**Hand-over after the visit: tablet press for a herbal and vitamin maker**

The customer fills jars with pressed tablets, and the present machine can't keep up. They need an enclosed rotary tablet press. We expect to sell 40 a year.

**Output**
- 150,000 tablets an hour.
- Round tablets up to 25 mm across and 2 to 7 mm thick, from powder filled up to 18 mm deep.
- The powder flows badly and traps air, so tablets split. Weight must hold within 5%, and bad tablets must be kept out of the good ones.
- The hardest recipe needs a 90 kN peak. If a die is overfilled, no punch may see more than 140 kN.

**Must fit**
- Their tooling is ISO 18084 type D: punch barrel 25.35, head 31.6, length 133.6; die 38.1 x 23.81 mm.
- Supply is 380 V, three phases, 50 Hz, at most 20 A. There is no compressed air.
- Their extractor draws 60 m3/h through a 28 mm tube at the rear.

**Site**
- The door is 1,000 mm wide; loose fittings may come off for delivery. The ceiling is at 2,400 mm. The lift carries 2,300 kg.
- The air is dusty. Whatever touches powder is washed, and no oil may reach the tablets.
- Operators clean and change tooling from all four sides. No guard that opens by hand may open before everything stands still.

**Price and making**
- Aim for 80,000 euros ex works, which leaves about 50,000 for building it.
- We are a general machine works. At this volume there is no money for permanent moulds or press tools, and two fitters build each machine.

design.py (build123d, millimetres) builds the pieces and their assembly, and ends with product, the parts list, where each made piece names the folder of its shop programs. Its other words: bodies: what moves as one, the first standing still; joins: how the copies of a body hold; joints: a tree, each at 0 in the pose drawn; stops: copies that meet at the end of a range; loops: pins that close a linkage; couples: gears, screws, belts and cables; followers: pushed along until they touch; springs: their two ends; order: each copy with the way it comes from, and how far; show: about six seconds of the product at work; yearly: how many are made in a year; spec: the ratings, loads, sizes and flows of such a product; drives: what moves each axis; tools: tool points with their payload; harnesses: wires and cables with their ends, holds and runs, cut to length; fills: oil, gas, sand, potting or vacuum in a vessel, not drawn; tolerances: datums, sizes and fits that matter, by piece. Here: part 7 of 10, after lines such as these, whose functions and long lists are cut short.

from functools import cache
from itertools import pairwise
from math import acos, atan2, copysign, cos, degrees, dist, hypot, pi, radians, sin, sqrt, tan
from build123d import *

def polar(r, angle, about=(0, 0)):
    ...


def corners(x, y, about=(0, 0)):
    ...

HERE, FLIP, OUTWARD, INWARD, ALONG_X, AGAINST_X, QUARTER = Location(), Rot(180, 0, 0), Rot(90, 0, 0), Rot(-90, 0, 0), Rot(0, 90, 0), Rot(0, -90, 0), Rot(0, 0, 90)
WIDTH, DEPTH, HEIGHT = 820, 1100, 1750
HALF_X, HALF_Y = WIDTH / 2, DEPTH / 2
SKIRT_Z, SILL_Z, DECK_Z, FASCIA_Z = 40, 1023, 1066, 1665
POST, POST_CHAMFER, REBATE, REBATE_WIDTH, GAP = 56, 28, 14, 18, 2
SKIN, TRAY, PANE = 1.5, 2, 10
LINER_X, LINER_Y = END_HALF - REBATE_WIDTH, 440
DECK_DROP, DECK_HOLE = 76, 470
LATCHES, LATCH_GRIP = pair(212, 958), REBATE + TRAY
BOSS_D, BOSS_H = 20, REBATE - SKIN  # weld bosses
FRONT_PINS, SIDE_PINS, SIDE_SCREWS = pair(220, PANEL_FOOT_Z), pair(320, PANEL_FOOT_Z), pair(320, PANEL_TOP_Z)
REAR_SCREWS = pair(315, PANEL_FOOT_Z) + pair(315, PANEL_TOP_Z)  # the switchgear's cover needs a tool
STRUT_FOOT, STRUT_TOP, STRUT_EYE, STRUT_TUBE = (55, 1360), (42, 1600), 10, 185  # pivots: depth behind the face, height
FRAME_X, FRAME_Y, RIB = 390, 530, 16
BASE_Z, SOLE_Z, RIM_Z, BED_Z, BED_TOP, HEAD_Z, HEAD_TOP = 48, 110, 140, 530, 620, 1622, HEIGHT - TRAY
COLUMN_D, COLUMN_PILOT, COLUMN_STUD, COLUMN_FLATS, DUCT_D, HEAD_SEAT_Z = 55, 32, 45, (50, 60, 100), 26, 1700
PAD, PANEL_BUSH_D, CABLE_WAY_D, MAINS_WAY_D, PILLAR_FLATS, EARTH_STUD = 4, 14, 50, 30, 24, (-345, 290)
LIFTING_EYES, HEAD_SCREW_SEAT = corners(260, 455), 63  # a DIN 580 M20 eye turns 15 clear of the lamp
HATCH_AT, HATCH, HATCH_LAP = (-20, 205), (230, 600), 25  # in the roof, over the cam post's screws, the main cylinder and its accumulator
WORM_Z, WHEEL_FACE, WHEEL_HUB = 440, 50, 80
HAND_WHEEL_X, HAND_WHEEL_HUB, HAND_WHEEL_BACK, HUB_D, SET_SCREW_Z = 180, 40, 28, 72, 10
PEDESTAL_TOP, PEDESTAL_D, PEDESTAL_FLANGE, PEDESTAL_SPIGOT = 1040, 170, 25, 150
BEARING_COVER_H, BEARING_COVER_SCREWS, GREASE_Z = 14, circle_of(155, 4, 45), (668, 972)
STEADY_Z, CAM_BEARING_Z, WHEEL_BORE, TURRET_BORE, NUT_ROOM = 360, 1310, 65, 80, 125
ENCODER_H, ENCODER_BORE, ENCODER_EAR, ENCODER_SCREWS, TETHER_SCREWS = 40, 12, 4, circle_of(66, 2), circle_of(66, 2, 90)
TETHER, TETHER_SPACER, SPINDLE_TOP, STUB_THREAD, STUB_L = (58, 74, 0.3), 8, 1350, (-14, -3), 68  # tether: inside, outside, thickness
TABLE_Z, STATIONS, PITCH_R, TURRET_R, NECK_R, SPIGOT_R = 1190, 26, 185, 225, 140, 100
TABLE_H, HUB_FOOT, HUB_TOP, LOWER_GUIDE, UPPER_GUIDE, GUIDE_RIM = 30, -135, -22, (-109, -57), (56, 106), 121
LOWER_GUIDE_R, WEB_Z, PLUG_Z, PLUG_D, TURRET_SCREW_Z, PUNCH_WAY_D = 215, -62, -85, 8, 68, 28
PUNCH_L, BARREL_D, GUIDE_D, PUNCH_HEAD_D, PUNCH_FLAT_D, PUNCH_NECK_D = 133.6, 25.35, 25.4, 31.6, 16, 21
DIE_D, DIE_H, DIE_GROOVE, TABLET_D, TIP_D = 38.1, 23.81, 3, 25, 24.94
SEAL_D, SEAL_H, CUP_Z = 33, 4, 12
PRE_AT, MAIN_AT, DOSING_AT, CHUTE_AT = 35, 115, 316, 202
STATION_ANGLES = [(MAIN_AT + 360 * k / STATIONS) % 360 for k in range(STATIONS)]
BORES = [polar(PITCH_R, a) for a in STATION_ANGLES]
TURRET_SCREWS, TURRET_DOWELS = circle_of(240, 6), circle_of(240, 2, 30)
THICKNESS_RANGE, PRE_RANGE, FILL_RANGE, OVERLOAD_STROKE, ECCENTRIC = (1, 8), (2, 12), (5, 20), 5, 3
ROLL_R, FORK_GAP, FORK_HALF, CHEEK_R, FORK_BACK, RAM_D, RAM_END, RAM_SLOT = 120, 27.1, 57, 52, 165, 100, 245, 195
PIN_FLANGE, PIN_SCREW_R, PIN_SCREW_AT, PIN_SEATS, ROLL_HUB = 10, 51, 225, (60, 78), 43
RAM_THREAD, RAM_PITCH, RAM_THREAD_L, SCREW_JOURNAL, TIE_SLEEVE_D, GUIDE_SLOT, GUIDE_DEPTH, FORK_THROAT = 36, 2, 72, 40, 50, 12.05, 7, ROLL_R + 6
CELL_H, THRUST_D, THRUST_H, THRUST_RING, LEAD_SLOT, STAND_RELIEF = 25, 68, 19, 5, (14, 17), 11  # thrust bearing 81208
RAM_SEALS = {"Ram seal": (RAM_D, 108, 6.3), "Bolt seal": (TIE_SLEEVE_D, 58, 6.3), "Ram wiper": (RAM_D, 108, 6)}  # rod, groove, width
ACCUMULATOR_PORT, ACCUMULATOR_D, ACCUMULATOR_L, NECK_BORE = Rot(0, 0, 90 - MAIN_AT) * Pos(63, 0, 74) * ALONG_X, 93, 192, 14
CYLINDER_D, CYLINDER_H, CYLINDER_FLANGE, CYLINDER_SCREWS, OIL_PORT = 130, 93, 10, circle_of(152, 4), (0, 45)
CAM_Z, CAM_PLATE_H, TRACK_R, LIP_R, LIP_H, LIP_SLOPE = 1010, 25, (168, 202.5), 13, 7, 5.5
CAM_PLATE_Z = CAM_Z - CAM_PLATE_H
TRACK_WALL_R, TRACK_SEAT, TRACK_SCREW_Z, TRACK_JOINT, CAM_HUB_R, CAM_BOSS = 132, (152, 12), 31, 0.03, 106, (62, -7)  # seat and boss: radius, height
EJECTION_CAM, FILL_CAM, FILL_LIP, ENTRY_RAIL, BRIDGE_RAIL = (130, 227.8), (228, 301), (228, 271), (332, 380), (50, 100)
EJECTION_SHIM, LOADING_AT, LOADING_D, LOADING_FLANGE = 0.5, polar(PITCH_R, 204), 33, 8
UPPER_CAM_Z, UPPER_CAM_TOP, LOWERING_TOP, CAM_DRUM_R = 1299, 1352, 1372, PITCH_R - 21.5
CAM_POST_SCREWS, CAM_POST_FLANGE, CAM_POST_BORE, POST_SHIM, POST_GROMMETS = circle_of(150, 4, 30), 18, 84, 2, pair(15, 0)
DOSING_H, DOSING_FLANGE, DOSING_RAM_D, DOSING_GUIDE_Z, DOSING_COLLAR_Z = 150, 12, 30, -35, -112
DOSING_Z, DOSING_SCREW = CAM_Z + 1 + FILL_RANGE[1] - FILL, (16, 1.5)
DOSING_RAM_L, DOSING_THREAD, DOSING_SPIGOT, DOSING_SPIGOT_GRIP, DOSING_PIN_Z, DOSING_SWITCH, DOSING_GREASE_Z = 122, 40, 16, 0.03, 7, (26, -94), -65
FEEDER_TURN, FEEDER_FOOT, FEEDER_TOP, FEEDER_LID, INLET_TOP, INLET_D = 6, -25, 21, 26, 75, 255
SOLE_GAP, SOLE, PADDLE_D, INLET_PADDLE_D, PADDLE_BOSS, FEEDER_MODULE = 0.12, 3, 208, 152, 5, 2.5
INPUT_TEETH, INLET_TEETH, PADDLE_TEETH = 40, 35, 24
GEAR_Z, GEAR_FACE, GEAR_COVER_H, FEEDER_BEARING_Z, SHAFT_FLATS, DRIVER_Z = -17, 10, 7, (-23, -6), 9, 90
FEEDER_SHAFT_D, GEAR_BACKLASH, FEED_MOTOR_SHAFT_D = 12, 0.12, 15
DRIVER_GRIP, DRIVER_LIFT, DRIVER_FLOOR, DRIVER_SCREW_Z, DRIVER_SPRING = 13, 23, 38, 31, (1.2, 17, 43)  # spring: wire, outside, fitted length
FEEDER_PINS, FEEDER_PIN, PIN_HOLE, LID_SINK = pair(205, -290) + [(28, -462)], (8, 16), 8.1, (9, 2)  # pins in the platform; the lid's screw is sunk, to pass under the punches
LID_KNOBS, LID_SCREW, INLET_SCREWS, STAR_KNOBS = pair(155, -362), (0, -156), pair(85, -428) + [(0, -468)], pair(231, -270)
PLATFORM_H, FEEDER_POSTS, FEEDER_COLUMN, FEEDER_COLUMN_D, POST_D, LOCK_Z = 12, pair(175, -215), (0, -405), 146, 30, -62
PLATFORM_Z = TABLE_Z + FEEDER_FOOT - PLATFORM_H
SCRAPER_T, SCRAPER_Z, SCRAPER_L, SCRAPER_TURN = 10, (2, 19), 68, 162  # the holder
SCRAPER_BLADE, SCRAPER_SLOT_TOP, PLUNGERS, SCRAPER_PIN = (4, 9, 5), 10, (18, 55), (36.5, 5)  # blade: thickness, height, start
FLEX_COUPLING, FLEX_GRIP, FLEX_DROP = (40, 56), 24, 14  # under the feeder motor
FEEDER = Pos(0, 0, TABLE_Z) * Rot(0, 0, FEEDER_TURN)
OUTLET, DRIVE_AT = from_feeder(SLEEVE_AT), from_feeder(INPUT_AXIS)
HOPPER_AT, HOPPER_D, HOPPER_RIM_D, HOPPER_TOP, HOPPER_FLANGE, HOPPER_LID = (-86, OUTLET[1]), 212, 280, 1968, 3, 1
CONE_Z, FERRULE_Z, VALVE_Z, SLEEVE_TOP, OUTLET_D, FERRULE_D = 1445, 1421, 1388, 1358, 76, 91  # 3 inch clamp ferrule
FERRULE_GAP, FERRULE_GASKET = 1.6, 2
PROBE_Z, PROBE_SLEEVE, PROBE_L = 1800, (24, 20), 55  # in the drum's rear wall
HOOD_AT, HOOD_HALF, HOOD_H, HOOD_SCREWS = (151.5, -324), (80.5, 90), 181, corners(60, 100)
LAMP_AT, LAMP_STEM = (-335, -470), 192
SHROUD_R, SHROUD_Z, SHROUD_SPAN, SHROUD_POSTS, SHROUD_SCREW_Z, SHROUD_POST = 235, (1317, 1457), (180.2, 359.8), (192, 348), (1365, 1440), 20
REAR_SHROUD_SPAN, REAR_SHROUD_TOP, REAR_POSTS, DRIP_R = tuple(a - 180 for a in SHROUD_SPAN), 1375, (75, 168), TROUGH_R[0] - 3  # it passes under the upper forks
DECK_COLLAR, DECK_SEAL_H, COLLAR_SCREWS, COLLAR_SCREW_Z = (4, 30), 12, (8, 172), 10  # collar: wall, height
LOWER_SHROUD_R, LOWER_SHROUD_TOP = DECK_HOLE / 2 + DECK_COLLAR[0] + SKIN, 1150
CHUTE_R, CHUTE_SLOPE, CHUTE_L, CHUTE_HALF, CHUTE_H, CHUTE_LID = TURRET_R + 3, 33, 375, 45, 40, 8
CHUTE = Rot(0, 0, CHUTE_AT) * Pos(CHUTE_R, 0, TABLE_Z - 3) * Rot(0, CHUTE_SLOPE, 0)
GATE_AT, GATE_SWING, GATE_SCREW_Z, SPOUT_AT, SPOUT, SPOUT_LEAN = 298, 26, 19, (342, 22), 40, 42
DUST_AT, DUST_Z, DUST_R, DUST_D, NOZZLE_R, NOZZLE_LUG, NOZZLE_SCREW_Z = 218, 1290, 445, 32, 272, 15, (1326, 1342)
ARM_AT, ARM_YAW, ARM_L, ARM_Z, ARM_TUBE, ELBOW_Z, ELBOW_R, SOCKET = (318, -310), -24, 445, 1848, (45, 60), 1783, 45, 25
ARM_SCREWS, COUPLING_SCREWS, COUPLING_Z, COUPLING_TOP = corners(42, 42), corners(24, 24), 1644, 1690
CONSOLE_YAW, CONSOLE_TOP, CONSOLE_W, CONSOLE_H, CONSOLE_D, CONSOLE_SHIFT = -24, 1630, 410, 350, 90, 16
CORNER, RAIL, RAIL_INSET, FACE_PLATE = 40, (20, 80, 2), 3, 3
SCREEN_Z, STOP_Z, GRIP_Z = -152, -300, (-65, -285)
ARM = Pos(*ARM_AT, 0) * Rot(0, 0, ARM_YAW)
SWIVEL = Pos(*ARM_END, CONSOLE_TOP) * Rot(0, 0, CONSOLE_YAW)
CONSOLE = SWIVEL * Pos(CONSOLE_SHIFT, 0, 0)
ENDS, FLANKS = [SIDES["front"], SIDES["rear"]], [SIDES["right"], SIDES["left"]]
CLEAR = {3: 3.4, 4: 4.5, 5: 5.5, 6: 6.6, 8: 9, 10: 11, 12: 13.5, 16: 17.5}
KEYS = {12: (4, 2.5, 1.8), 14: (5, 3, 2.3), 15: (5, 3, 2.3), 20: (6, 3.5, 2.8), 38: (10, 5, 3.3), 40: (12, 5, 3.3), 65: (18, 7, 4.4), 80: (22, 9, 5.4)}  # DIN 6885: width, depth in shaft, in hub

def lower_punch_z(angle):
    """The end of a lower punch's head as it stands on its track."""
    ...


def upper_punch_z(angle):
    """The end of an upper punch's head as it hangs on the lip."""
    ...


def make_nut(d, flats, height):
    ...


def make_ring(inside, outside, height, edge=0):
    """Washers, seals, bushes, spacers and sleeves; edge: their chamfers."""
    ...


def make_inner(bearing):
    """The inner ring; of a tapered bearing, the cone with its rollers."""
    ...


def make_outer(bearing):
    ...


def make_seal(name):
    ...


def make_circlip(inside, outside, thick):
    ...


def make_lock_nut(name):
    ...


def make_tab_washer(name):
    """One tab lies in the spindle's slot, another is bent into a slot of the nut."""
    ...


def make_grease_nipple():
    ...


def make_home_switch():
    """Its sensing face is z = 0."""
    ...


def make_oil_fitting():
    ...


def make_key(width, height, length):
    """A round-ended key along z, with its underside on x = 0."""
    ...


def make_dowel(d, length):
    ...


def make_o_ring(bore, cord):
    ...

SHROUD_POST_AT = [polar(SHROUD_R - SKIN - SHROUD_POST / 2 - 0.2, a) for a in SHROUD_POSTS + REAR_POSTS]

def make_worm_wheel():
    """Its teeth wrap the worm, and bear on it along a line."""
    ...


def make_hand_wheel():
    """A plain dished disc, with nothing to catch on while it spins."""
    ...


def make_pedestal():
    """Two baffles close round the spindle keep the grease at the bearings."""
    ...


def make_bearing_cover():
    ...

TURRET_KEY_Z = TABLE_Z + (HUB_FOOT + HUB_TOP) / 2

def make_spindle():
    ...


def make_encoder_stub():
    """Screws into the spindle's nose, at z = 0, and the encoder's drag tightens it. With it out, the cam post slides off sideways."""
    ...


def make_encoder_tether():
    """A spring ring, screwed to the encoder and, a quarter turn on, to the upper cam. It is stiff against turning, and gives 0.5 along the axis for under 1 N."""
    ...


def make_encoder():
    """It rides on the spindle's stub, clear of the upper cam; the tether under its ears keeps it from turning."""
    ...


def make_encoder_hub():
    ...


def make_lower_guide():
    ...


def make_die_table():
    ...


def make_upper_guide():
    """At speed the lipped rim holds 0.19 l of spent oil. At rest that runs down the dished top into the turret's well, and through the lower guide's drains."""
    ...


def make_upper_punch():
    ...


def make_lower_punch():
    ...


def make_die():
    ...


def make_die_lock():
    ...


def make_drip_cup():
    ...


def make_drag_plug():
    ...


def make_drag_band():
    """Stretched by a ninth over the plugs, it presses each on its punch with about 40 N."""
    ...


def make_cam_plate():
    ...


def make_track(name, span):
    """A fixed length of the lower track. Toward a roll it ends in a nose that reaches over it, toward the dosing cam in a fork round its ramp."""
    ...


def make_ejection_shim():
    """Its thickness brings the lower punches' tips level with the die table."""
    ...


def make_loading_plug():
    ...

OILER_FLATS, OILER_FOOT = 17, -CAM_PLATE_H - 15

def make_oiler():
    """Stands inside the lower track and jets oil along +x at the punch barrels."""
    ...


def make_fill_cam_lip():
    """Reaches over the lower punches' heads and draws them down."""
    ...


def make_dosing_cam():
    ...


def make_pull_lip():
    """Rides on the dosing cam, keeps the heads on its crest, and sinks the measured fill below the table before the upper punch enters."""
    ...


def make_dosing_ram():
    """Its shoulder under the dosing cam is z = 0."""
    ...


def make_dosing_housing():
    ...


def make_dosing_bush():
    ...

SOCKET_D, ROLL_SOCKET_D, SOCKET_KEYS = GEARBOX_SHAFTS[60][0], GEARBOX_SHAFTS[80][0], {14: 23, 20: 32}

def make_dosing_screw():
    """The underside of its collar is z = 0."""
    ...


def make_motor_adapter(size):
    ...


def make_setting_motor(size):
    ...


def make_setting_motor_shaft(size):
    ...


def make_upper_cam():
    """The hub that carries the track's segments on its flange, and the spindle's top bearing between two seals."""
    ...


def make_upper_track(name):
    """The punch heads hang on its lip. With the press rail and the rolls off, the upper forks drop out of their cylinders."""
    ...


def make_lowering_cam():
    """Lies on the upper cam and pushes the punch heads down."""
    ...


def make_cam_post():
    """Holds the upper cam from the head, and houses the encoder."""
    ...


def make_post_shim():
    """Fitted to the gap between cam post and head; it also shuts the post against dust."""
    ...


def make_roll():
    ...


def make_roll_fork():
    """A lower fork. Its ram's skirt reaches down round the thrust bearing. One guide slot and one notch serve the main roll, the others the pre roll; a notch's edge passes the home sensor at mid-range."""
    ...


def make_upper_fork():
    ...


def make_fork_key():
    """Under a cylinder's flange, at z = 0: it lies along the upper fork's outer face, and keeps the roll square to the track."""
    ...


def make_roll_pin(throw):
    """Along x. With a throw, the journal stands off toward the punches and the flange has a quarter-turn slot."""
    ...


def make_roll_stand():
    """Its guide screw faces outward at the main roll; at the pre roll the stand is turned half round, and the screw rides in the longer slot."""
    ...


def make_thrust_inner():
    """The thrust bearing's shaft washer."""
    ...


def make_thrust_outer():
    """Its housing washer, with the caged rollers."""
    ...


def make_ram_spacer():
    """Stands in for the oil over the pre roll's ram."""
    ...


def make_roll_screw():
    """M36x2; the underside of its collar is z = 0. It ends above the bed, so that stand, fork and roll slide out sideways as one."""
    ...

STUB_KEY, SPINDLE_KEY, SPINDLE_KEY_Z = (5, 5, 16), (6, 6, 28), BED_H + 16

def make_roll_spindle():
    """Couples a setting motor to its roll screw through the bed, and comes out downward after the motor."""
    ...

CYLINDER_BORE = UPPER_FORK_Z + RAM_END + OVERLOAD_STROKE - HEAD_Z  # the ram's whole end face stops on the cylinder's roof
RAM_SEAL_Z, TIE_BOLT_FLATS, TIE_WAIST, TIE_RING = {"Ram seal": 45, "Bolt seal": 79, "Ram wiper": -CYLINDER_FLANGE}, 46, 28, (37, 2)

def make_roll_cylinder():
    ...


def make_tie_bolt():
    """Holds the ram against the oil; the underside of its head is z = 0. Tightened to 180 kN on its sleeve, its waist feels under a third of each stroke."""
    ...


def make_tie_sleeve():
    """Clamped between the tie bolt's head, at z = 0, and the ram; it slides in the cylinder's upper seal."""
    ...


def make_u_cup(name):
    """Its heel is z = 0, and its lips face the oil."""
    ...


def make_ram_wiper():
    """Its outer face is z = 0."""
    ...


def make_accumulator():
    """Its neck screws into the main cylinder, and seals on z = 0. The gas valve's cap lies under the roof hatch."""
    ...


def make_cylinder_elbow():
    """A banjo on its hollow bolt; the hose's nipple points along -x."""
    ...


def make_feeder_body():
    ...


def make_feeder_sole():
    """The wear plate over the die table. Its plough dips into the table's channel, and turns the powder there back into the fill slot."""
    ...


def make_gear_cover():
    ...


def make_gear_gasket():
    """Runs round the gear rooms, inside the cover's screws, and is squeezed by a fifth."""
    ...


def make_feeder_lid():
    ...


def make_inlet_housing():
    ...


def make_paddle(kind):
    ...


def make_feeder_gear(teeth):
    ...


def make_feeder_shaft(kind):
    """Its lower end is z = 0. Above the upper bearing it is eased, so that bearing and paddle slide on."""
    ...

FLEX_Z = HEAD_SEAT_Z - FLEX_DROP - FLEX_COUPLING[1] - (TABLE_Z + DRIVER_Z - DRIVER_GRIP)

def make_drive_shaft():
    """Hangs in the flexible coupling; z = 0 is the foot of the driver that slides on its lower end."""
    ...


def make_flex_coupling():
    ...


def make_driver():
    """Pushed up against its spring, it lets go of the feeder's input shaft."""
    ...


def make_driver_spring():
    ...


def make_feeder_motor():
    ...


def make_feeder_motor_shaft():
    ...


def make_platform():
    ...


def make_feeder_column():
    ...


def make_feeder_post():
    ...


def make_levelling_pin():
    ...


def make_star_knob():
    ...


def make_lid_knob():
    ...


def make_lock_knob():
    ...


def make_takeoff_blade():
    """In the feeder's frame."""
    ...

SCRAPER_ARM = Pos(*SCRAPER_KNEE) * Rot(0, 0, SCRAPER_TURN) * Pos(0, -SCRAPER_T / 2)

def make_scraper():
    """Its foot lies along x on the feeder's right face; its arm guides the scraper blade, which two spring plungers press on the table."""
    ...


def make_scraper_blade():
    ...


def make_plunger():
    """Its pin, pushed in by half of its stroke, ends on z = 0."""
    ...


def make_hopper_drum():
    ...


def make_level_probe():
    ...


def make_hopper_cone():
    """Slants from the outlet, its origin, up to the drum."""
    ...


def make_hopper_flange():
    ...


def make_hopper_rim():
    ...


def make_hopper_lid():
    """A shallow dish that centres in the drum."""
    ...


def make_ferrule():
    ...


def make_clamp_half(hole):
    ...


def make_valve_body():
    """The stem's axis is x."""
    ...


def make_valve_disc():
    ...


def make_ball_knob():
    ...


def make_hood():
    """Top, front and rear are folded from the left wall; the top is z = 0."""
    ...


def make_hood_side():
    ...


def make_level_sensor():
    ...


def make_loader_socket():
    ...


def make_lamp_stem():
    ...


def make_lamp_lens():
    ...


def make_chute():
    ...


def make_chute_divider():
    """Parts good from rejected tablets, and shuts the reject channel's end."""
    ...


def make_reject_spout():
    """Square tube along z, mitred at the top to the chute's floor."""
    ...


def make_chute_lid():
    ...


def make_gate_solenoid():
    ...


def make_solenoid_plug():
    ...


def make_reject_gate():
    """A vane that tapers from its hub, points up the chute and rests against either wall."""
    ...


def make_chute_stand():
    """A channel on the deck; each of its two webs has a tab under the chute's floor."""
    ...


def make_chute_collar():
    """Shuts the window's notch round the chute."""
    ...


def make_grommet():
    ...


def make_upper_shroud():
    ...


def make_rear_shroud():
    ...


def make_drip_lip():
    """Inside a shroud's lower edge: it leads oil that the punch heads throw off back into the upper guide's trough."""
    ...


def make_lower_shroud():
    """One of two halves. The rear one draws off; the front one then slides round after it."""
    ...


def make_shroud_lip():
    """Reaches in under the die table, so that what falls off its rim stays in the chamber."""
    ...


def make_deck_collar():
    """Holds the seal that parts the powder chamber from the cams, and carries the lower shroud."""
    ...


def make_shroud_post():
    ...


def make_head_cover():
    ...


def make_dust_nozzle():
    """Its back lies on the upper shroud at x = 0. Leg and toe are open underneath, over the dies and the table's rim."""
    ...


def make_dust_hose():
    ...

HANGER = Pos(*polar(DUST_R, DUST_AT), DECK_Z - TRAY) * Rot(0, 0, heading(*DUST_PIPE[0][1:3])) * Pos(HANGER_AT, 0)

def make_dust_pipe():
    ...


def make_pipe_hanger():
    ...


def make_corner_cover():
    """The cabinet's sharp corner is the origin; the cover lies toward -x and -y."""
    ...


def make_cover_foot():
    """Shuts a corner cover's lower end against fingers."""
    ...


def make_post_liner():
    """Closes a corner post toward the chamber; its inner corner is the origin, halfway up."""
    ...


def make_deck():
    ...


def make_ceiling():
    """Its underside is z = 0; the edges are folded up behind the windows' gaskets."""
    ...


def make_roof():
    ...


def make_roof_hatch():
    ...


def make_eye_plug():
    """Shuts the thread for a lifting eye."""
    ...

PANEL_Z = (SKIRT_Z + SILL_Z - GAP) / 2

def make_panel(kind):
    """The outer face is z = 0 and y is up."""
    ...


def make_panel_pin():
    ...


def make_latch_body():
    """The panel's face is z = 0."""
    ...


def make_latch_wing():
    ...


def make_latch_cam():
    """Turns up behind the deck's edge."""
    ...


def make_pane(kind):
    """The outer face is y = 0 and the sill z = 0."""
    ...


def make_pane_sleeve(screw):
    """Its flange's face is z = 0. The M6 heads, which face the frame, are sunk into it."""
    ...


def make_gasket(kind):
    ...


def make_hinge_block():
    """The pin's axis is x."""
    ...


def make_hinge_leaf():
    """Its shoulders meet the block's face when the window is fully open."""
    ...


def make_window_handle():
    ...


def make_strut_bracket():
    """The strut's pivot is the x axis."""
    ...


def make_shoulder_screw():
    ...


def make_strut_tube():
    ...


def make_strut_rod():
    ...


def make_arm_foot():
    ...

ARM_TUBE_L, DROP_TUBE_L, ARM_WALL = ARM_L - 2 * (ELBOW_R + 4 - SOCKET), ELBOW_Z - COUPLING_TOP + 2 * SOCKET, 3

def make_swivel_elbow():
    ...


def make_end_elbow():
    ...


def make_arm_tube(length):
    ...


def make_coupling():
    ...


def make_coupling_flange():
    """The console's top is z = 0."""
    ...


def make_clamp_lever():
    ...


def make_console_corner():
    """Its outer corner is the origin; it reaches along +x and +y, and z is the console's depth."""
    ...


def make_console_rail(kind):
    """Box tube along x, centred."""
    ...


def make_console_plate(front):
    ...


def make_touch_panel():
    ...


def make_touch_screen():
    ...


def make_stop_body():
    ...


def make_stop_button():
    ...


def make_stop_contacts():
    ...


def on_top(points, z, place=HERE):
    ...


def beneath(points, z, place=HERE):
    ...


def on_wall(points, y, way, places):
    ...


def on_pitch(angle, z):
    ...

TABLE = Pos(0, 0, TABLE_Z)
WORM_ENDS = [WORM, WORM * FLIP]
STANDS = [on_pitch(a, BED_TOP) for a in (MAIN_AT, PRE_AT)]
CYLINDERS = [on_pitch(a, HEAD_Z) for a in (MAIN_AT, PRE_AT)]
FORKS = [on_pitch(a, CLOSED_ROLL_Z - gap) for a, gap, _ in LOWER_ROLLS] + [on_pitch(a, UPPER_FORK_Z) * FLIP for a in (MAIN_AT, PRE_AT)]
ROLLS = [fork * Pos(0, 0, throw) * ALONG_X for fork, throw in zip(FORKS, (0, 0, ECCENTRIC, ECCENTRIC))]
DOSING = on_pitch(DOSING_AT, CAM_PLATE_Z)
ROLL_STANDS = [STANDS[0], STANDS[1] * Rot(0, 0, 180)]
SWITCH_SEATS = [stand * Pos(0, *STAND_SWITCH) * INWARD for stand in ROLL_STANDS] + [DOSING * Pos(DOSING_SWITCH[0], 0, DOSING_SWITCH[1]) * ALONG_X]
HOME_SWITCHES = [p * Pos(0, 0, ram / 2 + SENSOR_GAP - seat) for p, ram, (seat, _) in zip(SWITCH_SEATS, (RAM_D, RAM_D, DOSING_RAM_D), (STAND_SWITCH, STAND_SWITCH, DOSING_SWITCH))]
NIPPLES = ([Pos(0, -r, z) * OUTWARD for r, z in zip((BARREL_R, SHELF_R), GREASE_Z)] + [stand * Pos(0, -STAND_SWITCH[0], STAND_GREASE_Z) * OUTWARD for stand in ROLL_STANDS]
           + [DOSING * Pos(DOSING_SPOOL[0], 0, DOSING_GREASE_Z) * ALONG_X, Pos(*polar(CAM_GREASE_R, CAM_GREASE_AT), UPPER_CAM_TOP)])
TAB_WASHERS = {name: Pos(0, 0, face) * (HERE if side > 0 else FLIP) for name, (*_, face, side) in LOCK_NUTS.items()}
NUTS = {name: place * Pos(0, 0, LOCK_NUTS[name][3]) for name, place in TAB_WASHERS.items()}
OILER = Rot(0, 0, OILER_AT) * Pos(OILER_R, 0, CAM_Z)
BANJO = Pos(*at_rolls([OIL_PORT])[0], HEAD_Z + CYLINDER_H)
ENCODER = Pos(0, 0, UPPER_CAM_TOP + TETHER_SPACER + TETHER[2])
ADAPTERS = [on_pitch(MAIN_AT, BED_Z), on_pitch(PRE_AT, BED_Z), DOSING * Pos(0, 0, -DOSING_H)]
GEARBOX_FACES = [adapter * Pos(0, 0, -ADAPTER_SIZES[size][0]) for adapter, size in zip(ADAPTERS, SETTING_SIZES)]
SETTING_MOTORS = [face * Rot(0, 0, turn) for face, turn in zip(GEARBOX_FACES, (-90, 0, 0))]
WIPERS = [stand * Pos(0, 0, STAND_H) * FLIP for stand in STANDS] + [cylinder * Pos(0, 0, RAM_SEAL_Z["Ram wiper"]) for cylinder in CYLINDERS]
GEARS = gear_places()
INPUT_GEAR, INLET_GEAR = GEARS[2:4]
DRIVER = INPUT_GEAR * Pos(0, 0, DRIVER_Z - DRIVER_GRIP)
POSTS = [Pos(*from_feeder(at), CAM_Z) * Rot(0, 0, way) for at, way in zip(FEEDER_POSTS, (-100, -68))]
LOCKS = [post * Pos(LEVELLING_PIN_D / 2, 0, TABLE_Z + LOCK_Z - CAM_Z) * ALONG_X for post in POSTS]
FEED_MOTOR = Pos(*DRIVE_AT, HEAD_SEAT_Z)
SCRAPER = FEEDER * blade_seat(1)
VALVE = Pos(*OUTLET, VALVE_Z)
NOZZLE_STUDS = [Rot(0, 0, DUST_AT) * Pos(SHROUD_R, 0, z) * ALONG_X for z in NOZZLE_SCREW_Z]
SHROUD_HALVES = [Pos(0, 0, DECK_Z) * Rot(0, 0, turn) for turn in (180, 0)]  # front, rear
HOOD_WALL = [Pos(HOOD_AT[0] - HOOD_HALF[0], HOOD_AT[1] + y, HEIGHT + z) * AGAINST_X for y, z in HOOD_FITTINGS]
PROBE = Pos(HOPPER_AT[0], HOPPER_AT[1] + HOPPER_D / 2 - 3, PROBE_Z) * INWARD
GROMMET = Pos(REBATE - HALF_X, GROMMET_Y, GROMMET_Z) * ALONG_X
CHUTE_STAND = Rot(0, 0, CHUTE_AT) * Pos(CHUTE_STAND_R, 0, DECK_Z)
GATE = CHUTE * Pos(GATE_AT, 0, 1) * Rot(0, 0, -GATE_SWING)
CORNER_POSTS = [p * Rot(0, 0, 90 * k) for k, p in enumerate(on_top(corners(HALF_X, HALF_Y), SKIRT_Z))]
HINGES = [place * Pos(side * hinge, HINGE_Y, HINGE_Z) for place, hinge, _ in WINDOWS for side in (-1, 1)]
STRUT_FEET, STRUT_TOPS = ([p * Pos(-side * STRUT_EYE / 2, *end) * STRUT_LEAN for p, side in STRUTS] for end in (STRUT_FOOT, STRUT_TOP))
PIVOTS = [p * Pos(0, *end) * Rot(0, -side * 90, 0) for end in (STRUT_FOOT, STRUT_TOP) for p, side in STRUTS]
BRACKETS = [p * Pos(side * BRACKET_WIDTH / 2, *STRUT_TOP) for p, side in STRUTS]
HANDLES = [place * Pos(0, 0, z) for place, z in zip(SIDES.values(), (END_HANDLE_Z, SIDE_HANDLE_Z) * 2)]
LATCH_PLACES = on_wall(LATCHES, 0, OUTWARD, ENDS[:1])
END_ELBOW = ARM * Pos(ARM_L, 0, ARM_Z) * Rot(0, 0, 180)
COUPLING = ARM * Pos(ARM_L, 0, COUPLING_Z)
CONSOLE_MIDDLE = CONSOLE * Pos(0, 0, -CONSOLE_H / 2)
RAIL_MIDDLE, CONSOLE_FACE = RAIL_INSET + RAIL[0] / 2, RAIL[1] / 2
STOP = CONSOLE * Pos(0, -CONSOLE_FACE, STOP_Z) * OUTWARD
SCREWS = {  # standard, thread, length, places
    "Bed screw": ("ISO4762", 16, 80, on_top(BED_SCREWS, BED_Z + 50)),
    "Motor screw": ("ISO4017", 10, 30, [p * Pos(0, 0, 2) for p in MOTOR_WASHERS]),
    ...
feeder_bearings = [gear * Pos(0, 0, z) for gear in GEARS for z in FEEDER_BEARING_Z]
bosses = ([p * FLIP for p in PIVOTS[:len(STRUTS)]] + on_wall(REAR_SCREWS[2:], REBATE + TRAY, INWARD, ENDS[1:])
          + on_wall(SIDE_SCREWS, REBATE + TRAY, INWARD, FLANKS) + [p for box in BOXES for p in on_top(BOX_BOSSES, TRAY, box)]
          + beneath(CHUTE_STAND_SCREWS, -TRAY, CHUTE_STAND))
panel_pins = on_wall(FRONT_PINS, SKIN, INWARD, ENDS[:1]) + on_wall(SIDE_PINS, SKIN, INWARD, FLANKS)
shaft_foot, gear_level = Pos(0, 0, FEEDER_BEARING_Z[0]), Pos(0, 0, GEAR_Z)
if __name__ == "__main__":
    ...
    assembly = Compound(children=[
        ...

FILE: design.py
        WORM_ENDS[1] * Pos(0, 0, HAND_WHEEL_X) * make_hand_wheel(),  # Hand wheel-1
        Pos(0, 0, WORM_Z) * make_worm_wheel(),  # Worm wheel-1
        Pos(25.5, 0, WORM_Z) * make_key(18, 11, 63),  # Wheel key-1
        TAB_WASHERS["Wheel"] * make_tab_washer("Wheel"),  # Wheel tab washer-1
        NUTS["Wheel"] * make_lock_nut("Wheel"),  # Wheel nut-1
        Pos(0, 0, BED_TOP) * make_pedestal(),  # Pedestal-1
        Pos(0, 0, PEDESTAL_TOP) * make_bearing_cover(),  # Bearing cover-1
        Pos(0, 0, PEDESTAL_TOP + BEARING_COVER_H) * FLIP * make_seal("Top seal"),  # Top seal-1
        Pos(0, 0, BED_Z) * make_seal("Spindle seal"),  # Spindle seal-1
        *[p * make_grease_nipple() for p in NIPPLES],  # Grease nipple
        Pos(0, 0, STEADY_Z) * make_spindle(),  # Spindle-1
        Pos(0, 0, PEDESTAL_TOP) * FLIP * make_inner("Top bearing"),  # Top bearing inner-1
        Pos(0, 0, PEDESTAL_TOP) * FLIP * make_outer("Top bearing"),  # Top bearing outer-1
        Pos(0, 0, BED_TOP) * make_inner("Bottom bearing"),  # Bottom bearing inner-1
        Pos(0, 0, BED_TOP) * make_outer("Bottom bearing"),  # Bottom bearing outer-1
        TAB_WASHERS["Spindle"] * make_tab_washer("Spindle"),  # Spindle tab washer-1
        NUTS["Spindle"] * make_lock_nut("Spindle"),  # Spindle nut-1
        Pos(0, 0, STEADY_Z) * make_inner("Steady bearing"),  # Steady bearing inner-1
        Pos(0, 0, STEADY_Z) * make_outer("Steady bearing"),  # Steady bearing outer-1
        Pos(0, 0, STEADY_Z) * FLIP * make_circlip(47, 57, 2),  # Steady circlip-1
        ENCODER * make_encoder(),  # Encoder-1
        ENCODER * make_encoder_hub(),  # Encoder hub-1
        Pos(0, 0, SPINDLE_TOP) * make_encoder_stub(),  # Encoder stub-1
        ENCODER * Pos(0, 0, -TETHER[2]) * make_encoder_tether(),  # Encoder tether-1
        *[p * make_ring(3.2, 6, TETHER_SPACER) for p in on_top(TETHER_SCREWS, UPPER_CAM_TOP)],  # Tether spacer

        Pos(31, 0, TURRET_KEY_Z) * make_key(22, 14, 90),  # Turret key-1
        TABLE * make_lower_guide(),  # Lower guide-1
        TAB_WASHERS["Turret"] * make_tab_washer("Turret"),  # Turret tab washer-1
        NUTS["Turret"] * make_lock_nut("Turret"),  # Turret nut-1
        TABLE * make_die_table(),  # Die table-1
        TABLE * make_upper_guide(),  # Upper guide-1
        *[p * make_dowel(10, 60) for p in on_top(TURRET_DOWELS, -TABLE_H - 15, TABLE)],  # Turret dowel
        *[on_pitch(a, TABLE_Z) * make_die() for a in STATION_ANGLES],  # Die
        *[on_pitch(a, TABLE_Z - DIE_H / 2) * Pos(DIE_D / 2 - DIE_GROOVE + 21.25, 0) * ALONG_X * make_die_lock() for a in STATION_ANGLES],  # Die lock screw
        *[on_pitch(a, lower_punch_z(a)) * make_lower_punch() for a in STATION_ANGLES],  # Lower punch
        *[on_pitch(a, upper_punch_z(a)) * FLIP * make_upper_punch() for a in STATION_ANGLES],  # Upper punch
        *[on_pitch(a, upper_punch_z(a) - PUNCH_L + CUP_Z) * make_drip_cup() for a in STATION_ANGLES],  # Drip cup
        *[p * make_ring(BARREL_D, SEAL_D, SEAL_H, 0.3) for p in beneath(BORES, LOWER_GUIDE[1], TABLE)],  # Lower seal
        *[p * make_ring(BARREL_D, SEAL_D, SEAL_H, 0.3) for p in on_top(BORES, UPPER_GUIDE[0], TABLE)],  # Upper seal
        *[on_pitch(a, TABLE_Z + PLUG_Z) * Pos(BARREL_D / 2, 0) * ALONG_X * make_drag_plug() for a in STATION_ANGLES],  # Drag plug

        TABLE * Pos(0, 0, PLUG_Z) * make_drag_band(),  # Drag band-1

        Pos(0, 0, CAM_PLATE_Z) * make_cam_plate(),  # Cam plate-1
        Pos(0, 0, CAM_Z) * make_track("ejection", EJECTION_CAM),  # Ejection cam-1
        Pos(0, 0, CAM_Z) * make_ejection_shim(),  # Ejection shim-1
        Pos(*LOADING_AT, CAM_PLATE_Z) * make_loading_plug(),  # Loading plug-1
        OILER * make_oiler(),  # Oiler-1
        OILER * Pos(0, 0, -CAM_PLATE_H) * FLIP * make_nut(12, 18, 6),  # Oiler nut-1
        *[p * make_oil_fitting() for p in (OILER * Pos(0, 0, OILER_FOOT) * FLIP, OILER * Pos(0, 0, UPPER_CAM_TOP - CAM_Z))],  # Oil fitting
        Pos(0, 0, CAM_Z) * make_track("fill", FILL_CAM),  # Fill cam-1
        Pos(0, 0, CAM_Z) * make_fill_cam_lip(),  # Fill cam lip-1
        Pos(0, 0, CAM_Z) * make_track("entry", ENTRY_RAIL),  # Entry rail-1
        Pos(0, 0, CAM_Z) * make_track("bridge", BRIDGE_RAIL),  # Bridge rail-1
        Pos(0, 0, DOSING_Z) * make_dosing_cam(),  # Dosing cam-1
        Pos(0, 0, DOSING_Z) * make_pull_lip(),  # Underfill lip-1
        on_pitch(DOSING_AT, DOSING_Z) * make_dosing_ram(),  # Dosing ram-1
        on_pitch(DOSING_AT, DOSING_Z + DOSING_PIN_Z) * Pos(-15, 0) * ALONG_X * make_dowel(5, 30),  # Dosing pin-1
        DOSING * make_dosing_housing(),  # Dosing housing-1
        DOSING * Pos(0, 0, DOSING_COLLAR_Z) * make_dosing_screw(),  # Dosing screw-1
        ADAPTERS[2] * make_dosing_bush(),  # Dosing bush-1
        *[p * make_motor_adapter(80) for p in ADAPTERS[:2]],  # Motor adapter
        *[p * make_setting_motor(80) for p in SETTING_MOTORS[:2]],  # Setting motor
        *[p * make_setting_motor_shaft(80) for p in GEARBOX_FACES[:2]],  # Setting motor shaft
        ADAPTERS[2] * make_motor_adapter(60),  # Dosing adapter-1
        SETTING_MOTORS[2] * make_setting_motor(60),  # Dosing motor-1
        GEARBOX_FACES[2] * make_setting_motor_shaft(60),  # Dosing motor shaft-1
        *[p * make_home_switch() for p in HOME_SWITCHES],  # Home sensor
        *[p * make_nut(8, 13, 4) for p in SWITCH_SEATS],  # Sensor nut
        Pos(0, 0, UPPER_CAM_Z) * make_upper_cam(),  # Upper cam-1
        Pos(0, 0, UPPER_CAM_Z) * make_upper_track("Press rail"),  # Press rail-1
        Pos(0, 0, UPPER_CAM_Z) * make_upper_track("Lift cam"),  # Lift cam-1
        Pos(0, 0, UPPER_CAM_Z) * make_upper_track("Top rail"),  # Top rail-1
        Pos(0, 0, UPPER_CAM_Z) * make_upper_track("Lowering rail"),  # Lowering rail-1
        Pos(0, 0, UPPER_CAM_Z + CAM_BOSS[1]) * make_seal("Cam seal"),  # Cam seal-1
        Pos(0, 0, UPPER_CAM_TOP - 4) * FLIP * make_seal("Nose seal"),  # Nose seal-1
        Pos(0, 0, CAM_BEARING_Z) * make_inner("Cam bearing"),  # Cam bearing inner-1
        Pos(0, 0, CAM_BEARING_Z) * make_outer("Cam bearing"),  # Cam bearing outer-1
        Pos(0, 0, CAM_BEARING_Z) * FLIP * make_circlip(89.1, 97.1, 2.5),  # Cam circlip-1
        Pos(0, 0, UPPER_CAM_TOP) * make_lowering_cam(),  # Lowering cam-1
        Pos(0, 0, UPPER_CAM_TOP) * make_cam_post(),  # Cam post-1
        Pos(0, 0, HEAD_Z - POST_SHIM) * make_post_shim(),  # Post shim-1

        *[p * make_roll() for p in ROLLS],  # Pressure roll
        *[p * Pos(0, 0, -27) * make_inner("Roll bearing") for p in ROLLS],  # Roll bearing inner
        *[p * Pos(0, 0, -27) * make_outer("Roll bearing") for p in ROLLS],  # Roll bearing outer
        *[p * side * Pos(0, 0, ROLL_HUB / 2) * make_circlip(107.1, 116.8, 2.5) for p in ROLLS for side in (HERE, FLIP)],  # Roll circlip
        *[p * make_roll_fork() for p in FORKS[:2]],  # Roll fork
        *[p * make_upper_fork() for p in FORKS[2:]],  # Upper fork
        *[p * Pos(0, 0, -CYLINDER_FLANGE) * make_fork_key() for p in CYLINDERS],  # Fork key
        *[p * make_roll_pin(0) for p in FORKS[:2]],  # Roll pin
        *[p * make_roll_pin(ECCENTRIC) for p in FORKS[2:]],  # Eccentric pin
        *[p * make_roll_stand() for p in ROLL_STANDS],  # Roll stand
        *[p * make_ring(SCREW_JOURNAL + 1, RAM_D - 0.2, CELL_H) for p in STANDS],  # Load cell
        *[p * Pos(0, 0, CELL_H + THRUST_H - THRUST_RING) * make_thrust_inner() for p in STANDS],  # Thrust bearing inner
        *[p * Pos(0, 0, CELL_H) * make_thrust_outer() for p in STANDS],  # Thrust bearing outer
        *[p * Pos(0, 0, CELL_H + THRUST_H) * make_roll_screw() for p in STANDS],  # Roll screw
        *[p * make_roll_spindle() for p in ADAPTERS[:2]],  # Roll spindle
        *[p * Pos(ROLL_SOCKET_D / 2 - KEYS[ROLL_SOCKET_D][1], 0, SPINDLE_KEY_Z) * make_key(*SPINDLE_KEY) for p in ADAPTERS[:2]],  # Spindle key
        DRIVER * Pos(FEED_MOTOR_SHAFT_D / 2 - KEYS[FEED_MOTOR_SHAFT_D][1], 0, FLEX_Z + FLEX_GRIP / 2) * make_key(*STUB_KEY),  # Stub key-1
        *[p * make_roll_cylinder() for p in CYLINDERS],  # Roll cylinder
        *[p * Pos(0, 0, CYLINDER_H) * make_tie_bolt() for p in CYLINDERS],  # Tie bolt
        *[p * Pos(0, 0, CYLINDER_H) * make_tie_sleeve() for p in CYLINDERS],  # Tie sleeve
        CYLINDERS[0] * Pos(0, 0, CYLINDER_H - 0.375 * TIE_RING[1]) * make_o_ring(*TIE_RING),  # Tie seal-1
        CYLINDERS[0] * Pos(0, 0, RAM_SEAL_Z["Ram seal"]) * make_u_cup("Ram seal"),  # Ram seal-1
        CYLINDERS[0] * Pos(0, 0, RAM_SEAL_Z["Bolt seal"] + RAM_SEALS["Bolt seal"][2]) * FLIP * make_u_cup("Bolt seal"),  # Bolt seal-1
        *[p * make_ram_wiper() for p in WIPERS],  # Ram wiper
        CYLINDERS[0] * ACCUMULATOR_PORT * make_accumulator(),  # Accumulator-1
        CYLINDERS[1] * Pos(0, 0, CYLINDER_BORE) * FLIP * make_ram_spacer(),  # Ram spacer-1
        BANJO * make_cylinder_elbow(),  # Cylinder elbow-1

        *[p * make_feeder_post() for p in POSTS],  # Feeder post
        FEEDER * Pos(*FEEDER_COLUMN, CAM_Z - TABLE_Z) * make_feeder_column(),  # Feeder column-1
        FEEDER * Pos(0, 0, PLATFORM_Z - TABLE_Z) * make_platform(),  # Platform-1
        *[p * make_dowel(*FEEDER_PIN) for p in on_top(FEEDER_PINS, PLATFORM_Z - TABLE_Z, FEEDER)],  # Feeder pin
        *[p * make_levelling_pin() for p in on_top(FEEDER_POSTS, PLATFORM_Z - TABLE_Z, FEEDER)],  # Levelling pin
        LOCKS[1] * Pos(0, 0, 12) * make_lock_knob(),  # Lock knob-1
        FEEDER * make_feeder_body(),  # Feeder body-1
        FEEDER * make_feeder_sole(),  # Feeder sole-1
        FEEDER * Pos(0, 0, FEEDER_FOOT) * make_gear_cover(),  # Gear cover-1
        FEEDER * Pos(0, 0, FEEDER_FOOT + GEAR_COVER_H) * make_gear_gasket(),  # Gear gasket-1
        FEEDER * Pos(0, 0, FEEDER_TOP) * make_feeder_lid(),  # Feeder lid-1
        FEEDER * Pos(0, 0, FEEDER_LID) * make_inlet_housing(),  # Inlet housing-1
        *[p * make_inner("Feeder bearing") for p in feeder_bearings],  # Feeder bearing inner
        *[p * make_outer("Feeder bearing") for p in feeder_bearings],  # Feeder bearing outer
        *[GEARS[k] * make_seal("Feeder seal") for k in (0, 2, 3, 5)],  # Feeder seal
        *[GEARS[k] * gear_level * make_feeder_gear(PADDLE_TEETH) for k in (0, 1, 5)],  # Small gear
        *[GEARS[k] * gear_level * make_feeder_gear(INPUT_TEETH) for k in (2, 4)],  # Large gear
        INLET_GEAR * gear_level * make_feeder_gear(INLET_TEETH),  # Inlet gear-1
        *[p * Pos(3.5, 0, GEAR_Z + GEAR_FACE / 2) * make_key(4, 4, 10) for p in GEARS],  # Gear key
        *[GEARS[k] * shaft_foot * make_feeder_shaft("paddle") for k in (0, 5)],  # Paddle shaft
        *[GEARS[k] * shaft_foot * make_feeder_shaft("idler") for k in (1, 4)],  # Idler shaft
        INPUT_GEAR * shaft_foot * make_feeder_shaft("input"),  # Input shaft-1
        INLET_GEAR * shaft_foot * make_feeder_shaft("inlet"),  # Inlet shaft-1
        *[GEARS[k] * Pos(0, 0, SOLE + 0.5) * make_paddle("fill") for k in (0, 5)],  # Paddle
        INLET_GEAR * Pos(0, 0, FEEDER_LID + 0.5) * make_paddle("inlet"),  # Inlet paddle-1
        SCRAPER * make_scraper(),  # Scraper-1
        SCRAPER * SCRAPER_ARM * make_scraper_blade(),  # Scraper blade-1
        SCRAPER * SCRAPER_ARM * Pos(SCRAPER_PIN[0], -SCRAPER_T / 2, SCRAPER_PIN[1]) * INWARD * make_dowel(3, SCRAPER_T),  # Scraper pin-1
        *[SCRAPER * SCRAPER_ARM * Pos(x, 0, SCRAPER_BLADE[1]) * make_plunger() for x in PLUNGERS],  # Scraper plunger
        FEEDER * make_takeoff_blade(),  # Takeoff blade-1
        *[p * make_star_knob() for p in on_top(STAR_KNOBS, FEEDER_LID, FEEDER)],  # Star knob
        *[p * make_lid_knob() for p in on_top(LID_KNOBS, FEEDER_LID, FEEDER)],  # Lid knob
        DRIVER * make_drive_shaft(),  # Drive shaft-1
        DRIVER * Pos(0, 0, FLEX_Z) * make_flex_coupling(),  # Drive coupling-1
        DRIVER * make_driver(),  # Drive sleeve-1
        DRIVER * Pos(0, 0, DRIVER_FLOOR) * make_driver_spring(),  # Sleeve spring-1
        FEED_MOTOR * make_feeder_motor(),  # Feeder motor-1
        INPUT_GEAR * Pos(0, 0, HEAD_SEAT_Z - TABLE_Z) * make_feeder_motor_shaft(),  # Feeder motor shaft-1

        Pos(*HOPPER_AT, HEIGHT) * make_hopper_drum(),  # Hopper drum-1
        PROBE * make_ring(18, *PROBE_SLEEVE),  # Probe sleeve-1
        PROBE * make_level_probe(),  # Level probe-1
        Pos(*HOPPER_AT, HOPPER_TOP) * make_hopper_rim(),  # Hopper rim-1
        Pos(*HOPPER_AT, HEIGHT) * make_hopper_flange(),  # Hopper flange-1
        Pos(*OUTLET, CONE_Z) * make_hopper_cone(),  # Hopper cone-1
        Pos(*HOPPER_AT, HOPPER_TOP + TRAY) * make_hopper_lid(),  # Hopper lid-1
        Pos(*OUTLET, FERRULE_Z) * make_ferrule(),  # Ferrule-1
        Pos(*OUTLET, FERRULE_Z) * make_clamp_half(CLEAR[6]),  # Clamp front-1
        Pos(*OUTLET, FERRULE_Z) * Rot(0, 0, 180) * make_clamp_half(6),  # Clamp back-1
        Pos(*OUTLET, FERRULE_Z - FERRULE_GASKET / 2) * make_ring(OUTLET_D - 2 * SKIN, FERRULE_D - 1, FERRULE_GASKET),  # Clamp gasket-1
        VALVE * make_valve_body(),  # Valve body-1
        VALVE * make_valve_disc(),  # Valve disc-1
        VALVE * Pos(65, 0, -88) * make_ball_knob(),  # Ball knob-1
        Pos(*OUTLET, SLEEVE_TOP) * FLIP * make_ring(OUTLET_D - 6, OUTLET_D, SLEEVE_TOP - TABLE_Z - INLET_TOP + 6),  # Sleeve-1
        Pos(*HOOD_AT, HEIGHT + HOOD_H) * make_hood(),  # Motor hood-1
        Pos(*HOOD_AT, HEIGHT + HOOD_H) * make_hood_side(),  # Hood side-1
        HOOD_WALL[0] * make_level_sensor(),  # Level sensor-1
        HOOD_WALL[1] * make_loader_socket(),  # Loader socket-1
        *[p * Pos(0, 0, -SKIN) * FLIP * make_nut(12, 18, 6) for p in HOOD_WALL],  # Fitting nut
        Pos(*LAMP_AT, HEIGHT) * make_lamp_stem(),  # Lamp stem-1
        Pos(*LAMP_AT, HEIGHT + LAMP_STEM) * make_lamp_lens(),  # Lamp lens-1

        CHUTE * make_chute(),  # Chute-1
        CHUTE * make_chute_divider(),  # Chute divider-1
        CHUTE * Pos(*SPOUT_AT, -SKIN) * Rot(0, -SPOUT_LEAN, 0) * make_reject_spout(),  # Reject spout-1
        Pos(REBATE - HALF_X, 0, DECK_Z) * make_chute_collar(),  # Chute collar-1
        *[p * make_grommet() for p in [GROMMET, *on_top(POST_GROMMETS, HEAD_Z - POST_SHIM)]],  # Grommet
        CHUTE_STAND * make_chute_stand(),  # Chute stand-1
        CHUTE * Pos(0, 0, CHUTE_H) * make_chute_lid(),  # Chute lid-1
        GATE * make_reject_gate(),  # Reject gate-1
        CHUTE * Pos(GATE_AT, 0, CHUTE_H) * make_gate_solenoid(),  # Gate solenoid-1
        CHUTE * Pos(GATE_AT, 0, CHUTE_H) * make_solenoid_plug(),  # Solenoid plug-1
        GATE * Pos(0, 0, 10) * make_dowel(6, 48.9),  # Solenoid shaft-1
        Pos(0, 0, SHROUD_Z[0]) * make_upper_shroud(),  # Upper shroud-1
        Pos(0, 0, SHROUD_Z[0]) * make_rear_shroud(),  # Rear shroud-1
        *[Pos(0, 0, SHROUD_Z[0]) * Rot(0, 0, turn) * make_drip_lip() for turn in (0, 180)],  # Drip lip
        *[Pos(*at, HEAD_Z - SKIN) * Rot(0, 0, a) * make_shroud_post() for at, a in zip(SHROUD_POST_AT, SHROUD_POSTS + REAR_POSTS)],  # Shroud post
        Pos(0, 0, SHROUD_Z[1]) * make_head_cover(),  # Head cover-1
        Pos(0, 0, DECK_Z) * make_deck_collar(),  # Deck collar-1
        Pos(0, 0, DECK_Z + DECK_COLLAR[1]) * FLIP * make_ring(2 * LOWER_GUIDE_R, DECK_HOLE, DECK_SEAL_H, 0.5),  # Deck seal-1
        *[p * make_lower_shroud() for p in SHROUD_HALVES],  # Lower shroud
        *[p * Pos(0, 0, LOWER_SHROUD_TOP - DECK_Z) * make_shroud_lip() for p in SHROUD_HALVES],  # Shroud lip
        Rot(0, 0, DUST_AT) * Pos(SHROUD_R, 0, DUST_Z) * make_dust_nozzle(),  # Dust nozzle-1
        *[p * Pos(0, 0, -SKIN) * make_dowel(6, 25) for p in NOZZLE_STUDS],  # Nozzle stud
        Rot(0, 0, DUST_AT) * Pos(NOZZLE_R, 0, DUST_Z) * make_dust_hose(),  # Dust hose-1
        Pos(*polar(DUST_R, DUST_AT), DECK_Z) * make_dust_pipe(),  # Dust pipe-1
        HANGER * make_pipe_hanger(),  # Pipe hanger-1

        Pos(0, 0, DECK_Z) * make_deck(),  # Deck-1
        Pos(0, 0, HEAD_Z - SKIN) * make_ceiling(),  # Ceiling-1
        Pos(0, 0, HEIGHT) * make_roof(),  # Roof-1
        Pos(*HATCH_AT, HEIGHT) * make_roof_hatch(),  # Roof hatch-1
        *[p * make_eye_plug() for p in on_top(LIFTING_EYES, HEIGHT)],  # Eye plug
        *[p * make_corner_cover() for p in CORNER_POSTS],  # Corner cover
        *[p * make_cover_foot() for p in CORNER_POSTS],  # Cover foot
        *[p * turn * make_post_liner() for p, turn in zip(on_top(corners(LINER_X, LINER_Y), (DECK_Z + HEAD_Z - SKIN) / 2), (HERE, Rot(0, 180, 0), Rot(0, 0, 180), FLIP))],  # Post liner
        *[p * make_ring(6, BOSS_D, BOSS_H) for p in bosses],  # Weld boss
        ENDS[0] * Pos(0, 0, PANEL_Z) * OUTWARD * make_panel("front"),  # Front panel-1
        ENDS[1] * Pos(0, 0, PANEL_Z) * OUTWARD * make_panel("rear"),  # Rear panel-1
        *[p * Pos(0, 0, PANEL_Z) * OUTWARD * make_panel("side") for p in FLANKS],  # Side panel
        *[p * make_panel_pin() for p in panel_pins],  # Panel pin
        *[p * Pos(0, 0, HALF_Y - FRAME_Y - SKIN) * make_ring(7.7, PANEL_BUSH_D + 0.4, 18) for p in panel_pins],  # Panel bush
        *[p * make_ring(CLEAR[6], BOSS_D, BOSS_H) for p in on_wall(REAR_SCREWS, SKIN, INWARD, ENDS[1:]) + on_wall(SIDE_SCREWS, SKIN, INWARD, FLANKS)],  # Weld spacer
        *[p * make_latch_body() for p in LATCH_PLACES],  # Latch body
        *[p * make_latch_wing() for p in LATCH_PLACES],  # Latch wing
        *[p * Pos(0, 0, -SKIN) * FLIP * make_nut(22, 27, 5) for p in LATCH_PLACES],  # Latch nut
        *[p * Pos(0, 0, -LATCH_GRIP) * make_latch_cam() for p in LATCH_PLACES],  # Latch cam

        *[p * Pos(0, 0, SILL_Z) * make_pane("end") for p in ENDS],  # End pane
        FLANKS[0] * Pos(0, 0, SILL_Z) * make_pane("right"),  # Right pane-1
        FLANKS[1] * Pos(0, 0, SILL_Z) * make_pane("left"),  # Left pane-1
        *[p * Pos(0, PANE, SILL_Z) * make_gasket("end") for p in ENDS],  # End gasket
        FLANKS[0] * Pos(0, PANE, SILL_Z) * make_gasket("right"),  # Right gasket-1
        FLANKS[1] * Pos(0, PANE, SILL_Z) * make_gasket("left"),  # Left gasket-1
        *[p * make_hinge_block() for p in HINGES],  # Hinge block
        *[p * make_hinge_leaf() for p in HINGES],  # Hinge leaf
        *[p * Pos(-45, 0) * ALONG_X * make_dowel(6, 90) for p in HINGES],  # Hinge pin
        *[p * make_window_handle() for p in HANDLES],  # Window handle
        *[p * make_pane_sleeve(6) for name in ("Hinge leaf screw", "Handle screw") for p in SCREWS[name][3]],  # Pane sleeve
        *[p * make_pane_sleeve(5) for name in ("Bracket screw", "Actuator screw") for p in SCREWS[name][3]],  # Bracket sleeve
        *[p * make_strut_bracket() for p in BRACKETS],  # Strut bracket
        *[p * make_strut_tube() for p in STRUT_FEET],  # Strut tube
        *[p * make_strut_rod() for p in STRUT_TOPS],  # Strut rod
        *[p * Pos(0, 0, STRUT_EYE) * make_shoulder_screw() for p in PIVOTS],  # Shoulder screw

        Pos(*ARM_AT, HEIGHT) * make_arm_foot(),  # Arm foot-1
        ARM * Pos(0, 0, ARM_Z) * make_swivel_elbow(),  # Swivel elbow-1
        ARM * Pos(ELBOW_R + 4 - SOCKET, 0, ARM_Z) * ALONG_X * make_arm_tube(ARM_TUBE_L),  # Arm tube-1
        END_ELBOW * make_end_elbow(),  # End elbow-1
        ARM * Pos(ARM_L, 0, COUPLING_TOP - SOCKET) * make_arm_tube(DROP_TUBE_L),  # Drop tube-1
        COUPLING * make_coupling(),  # Coupling-1
        SWIVEL * make_coupling_flange(),  # Coupling flange-1
        COUPLING * Pos(0, -36, 4) * OUTWARD * Rot(0, 0, 25) * make_clamp_lever(),  # Clamp lever-1
        *[p * Rot(0, 0, 180 + 90 * k) * make_console_corner() for k, p in enumerate(on_top(corners(CONSOLE_W / 2, CONSOLE_H / 2), 0, CONSOLE_MIDDLE * OUTWARD))],  # Console corner
        CONSOLE * Pos(0, 0, -RAIL_MIDDLE) * make_console_rail("top"),  # Console top-1
        CONSOLE * Pos(0, 0, RAIL_MIDDLE - CONSOLE_H) * make_console_rail("bottom"),  # Console bottom-1
        CONSOLE_MIDDLE * Pos(RAIL_MIDDLE - CONSOLE_W / 2, 0) * ALONG_X * make_console_rail("handle"),  # Console left-1
        CONSOLE_MIDDLE * Pos(CONSOLE_W / 2 - RAIL_MIDDLE, 0) * ALONG_X * make_console_rail("plain"),  # Console right-1
        CONSOLE * Pos(0, -CONSOLE_FACE) * make_console_plate(True),  # Console front-1
        CONSOLE * Pos(0, CONSOLE_FACE - FACE_PLATE) * make_console_plate(False),  # Console back-1
        CONSOLE * Pos(0, -CONSOLE_FACE, SCREEN_Z) * make_touch_panel(),  # Touch panel-1
        CONSOLE * Pos(0, -CONSOLE_FACE, SCREEN_Z) * make_touch_screen(),  # Touch screen-1
        STOP * make_stop_body(),  # Stop body-1
        STOP * make_stop_button(),  # Stop button-1
        STOP * Pos(0, 0, -FACE_PLATE) * make_stop_contacts(),  # Stop contacts-1
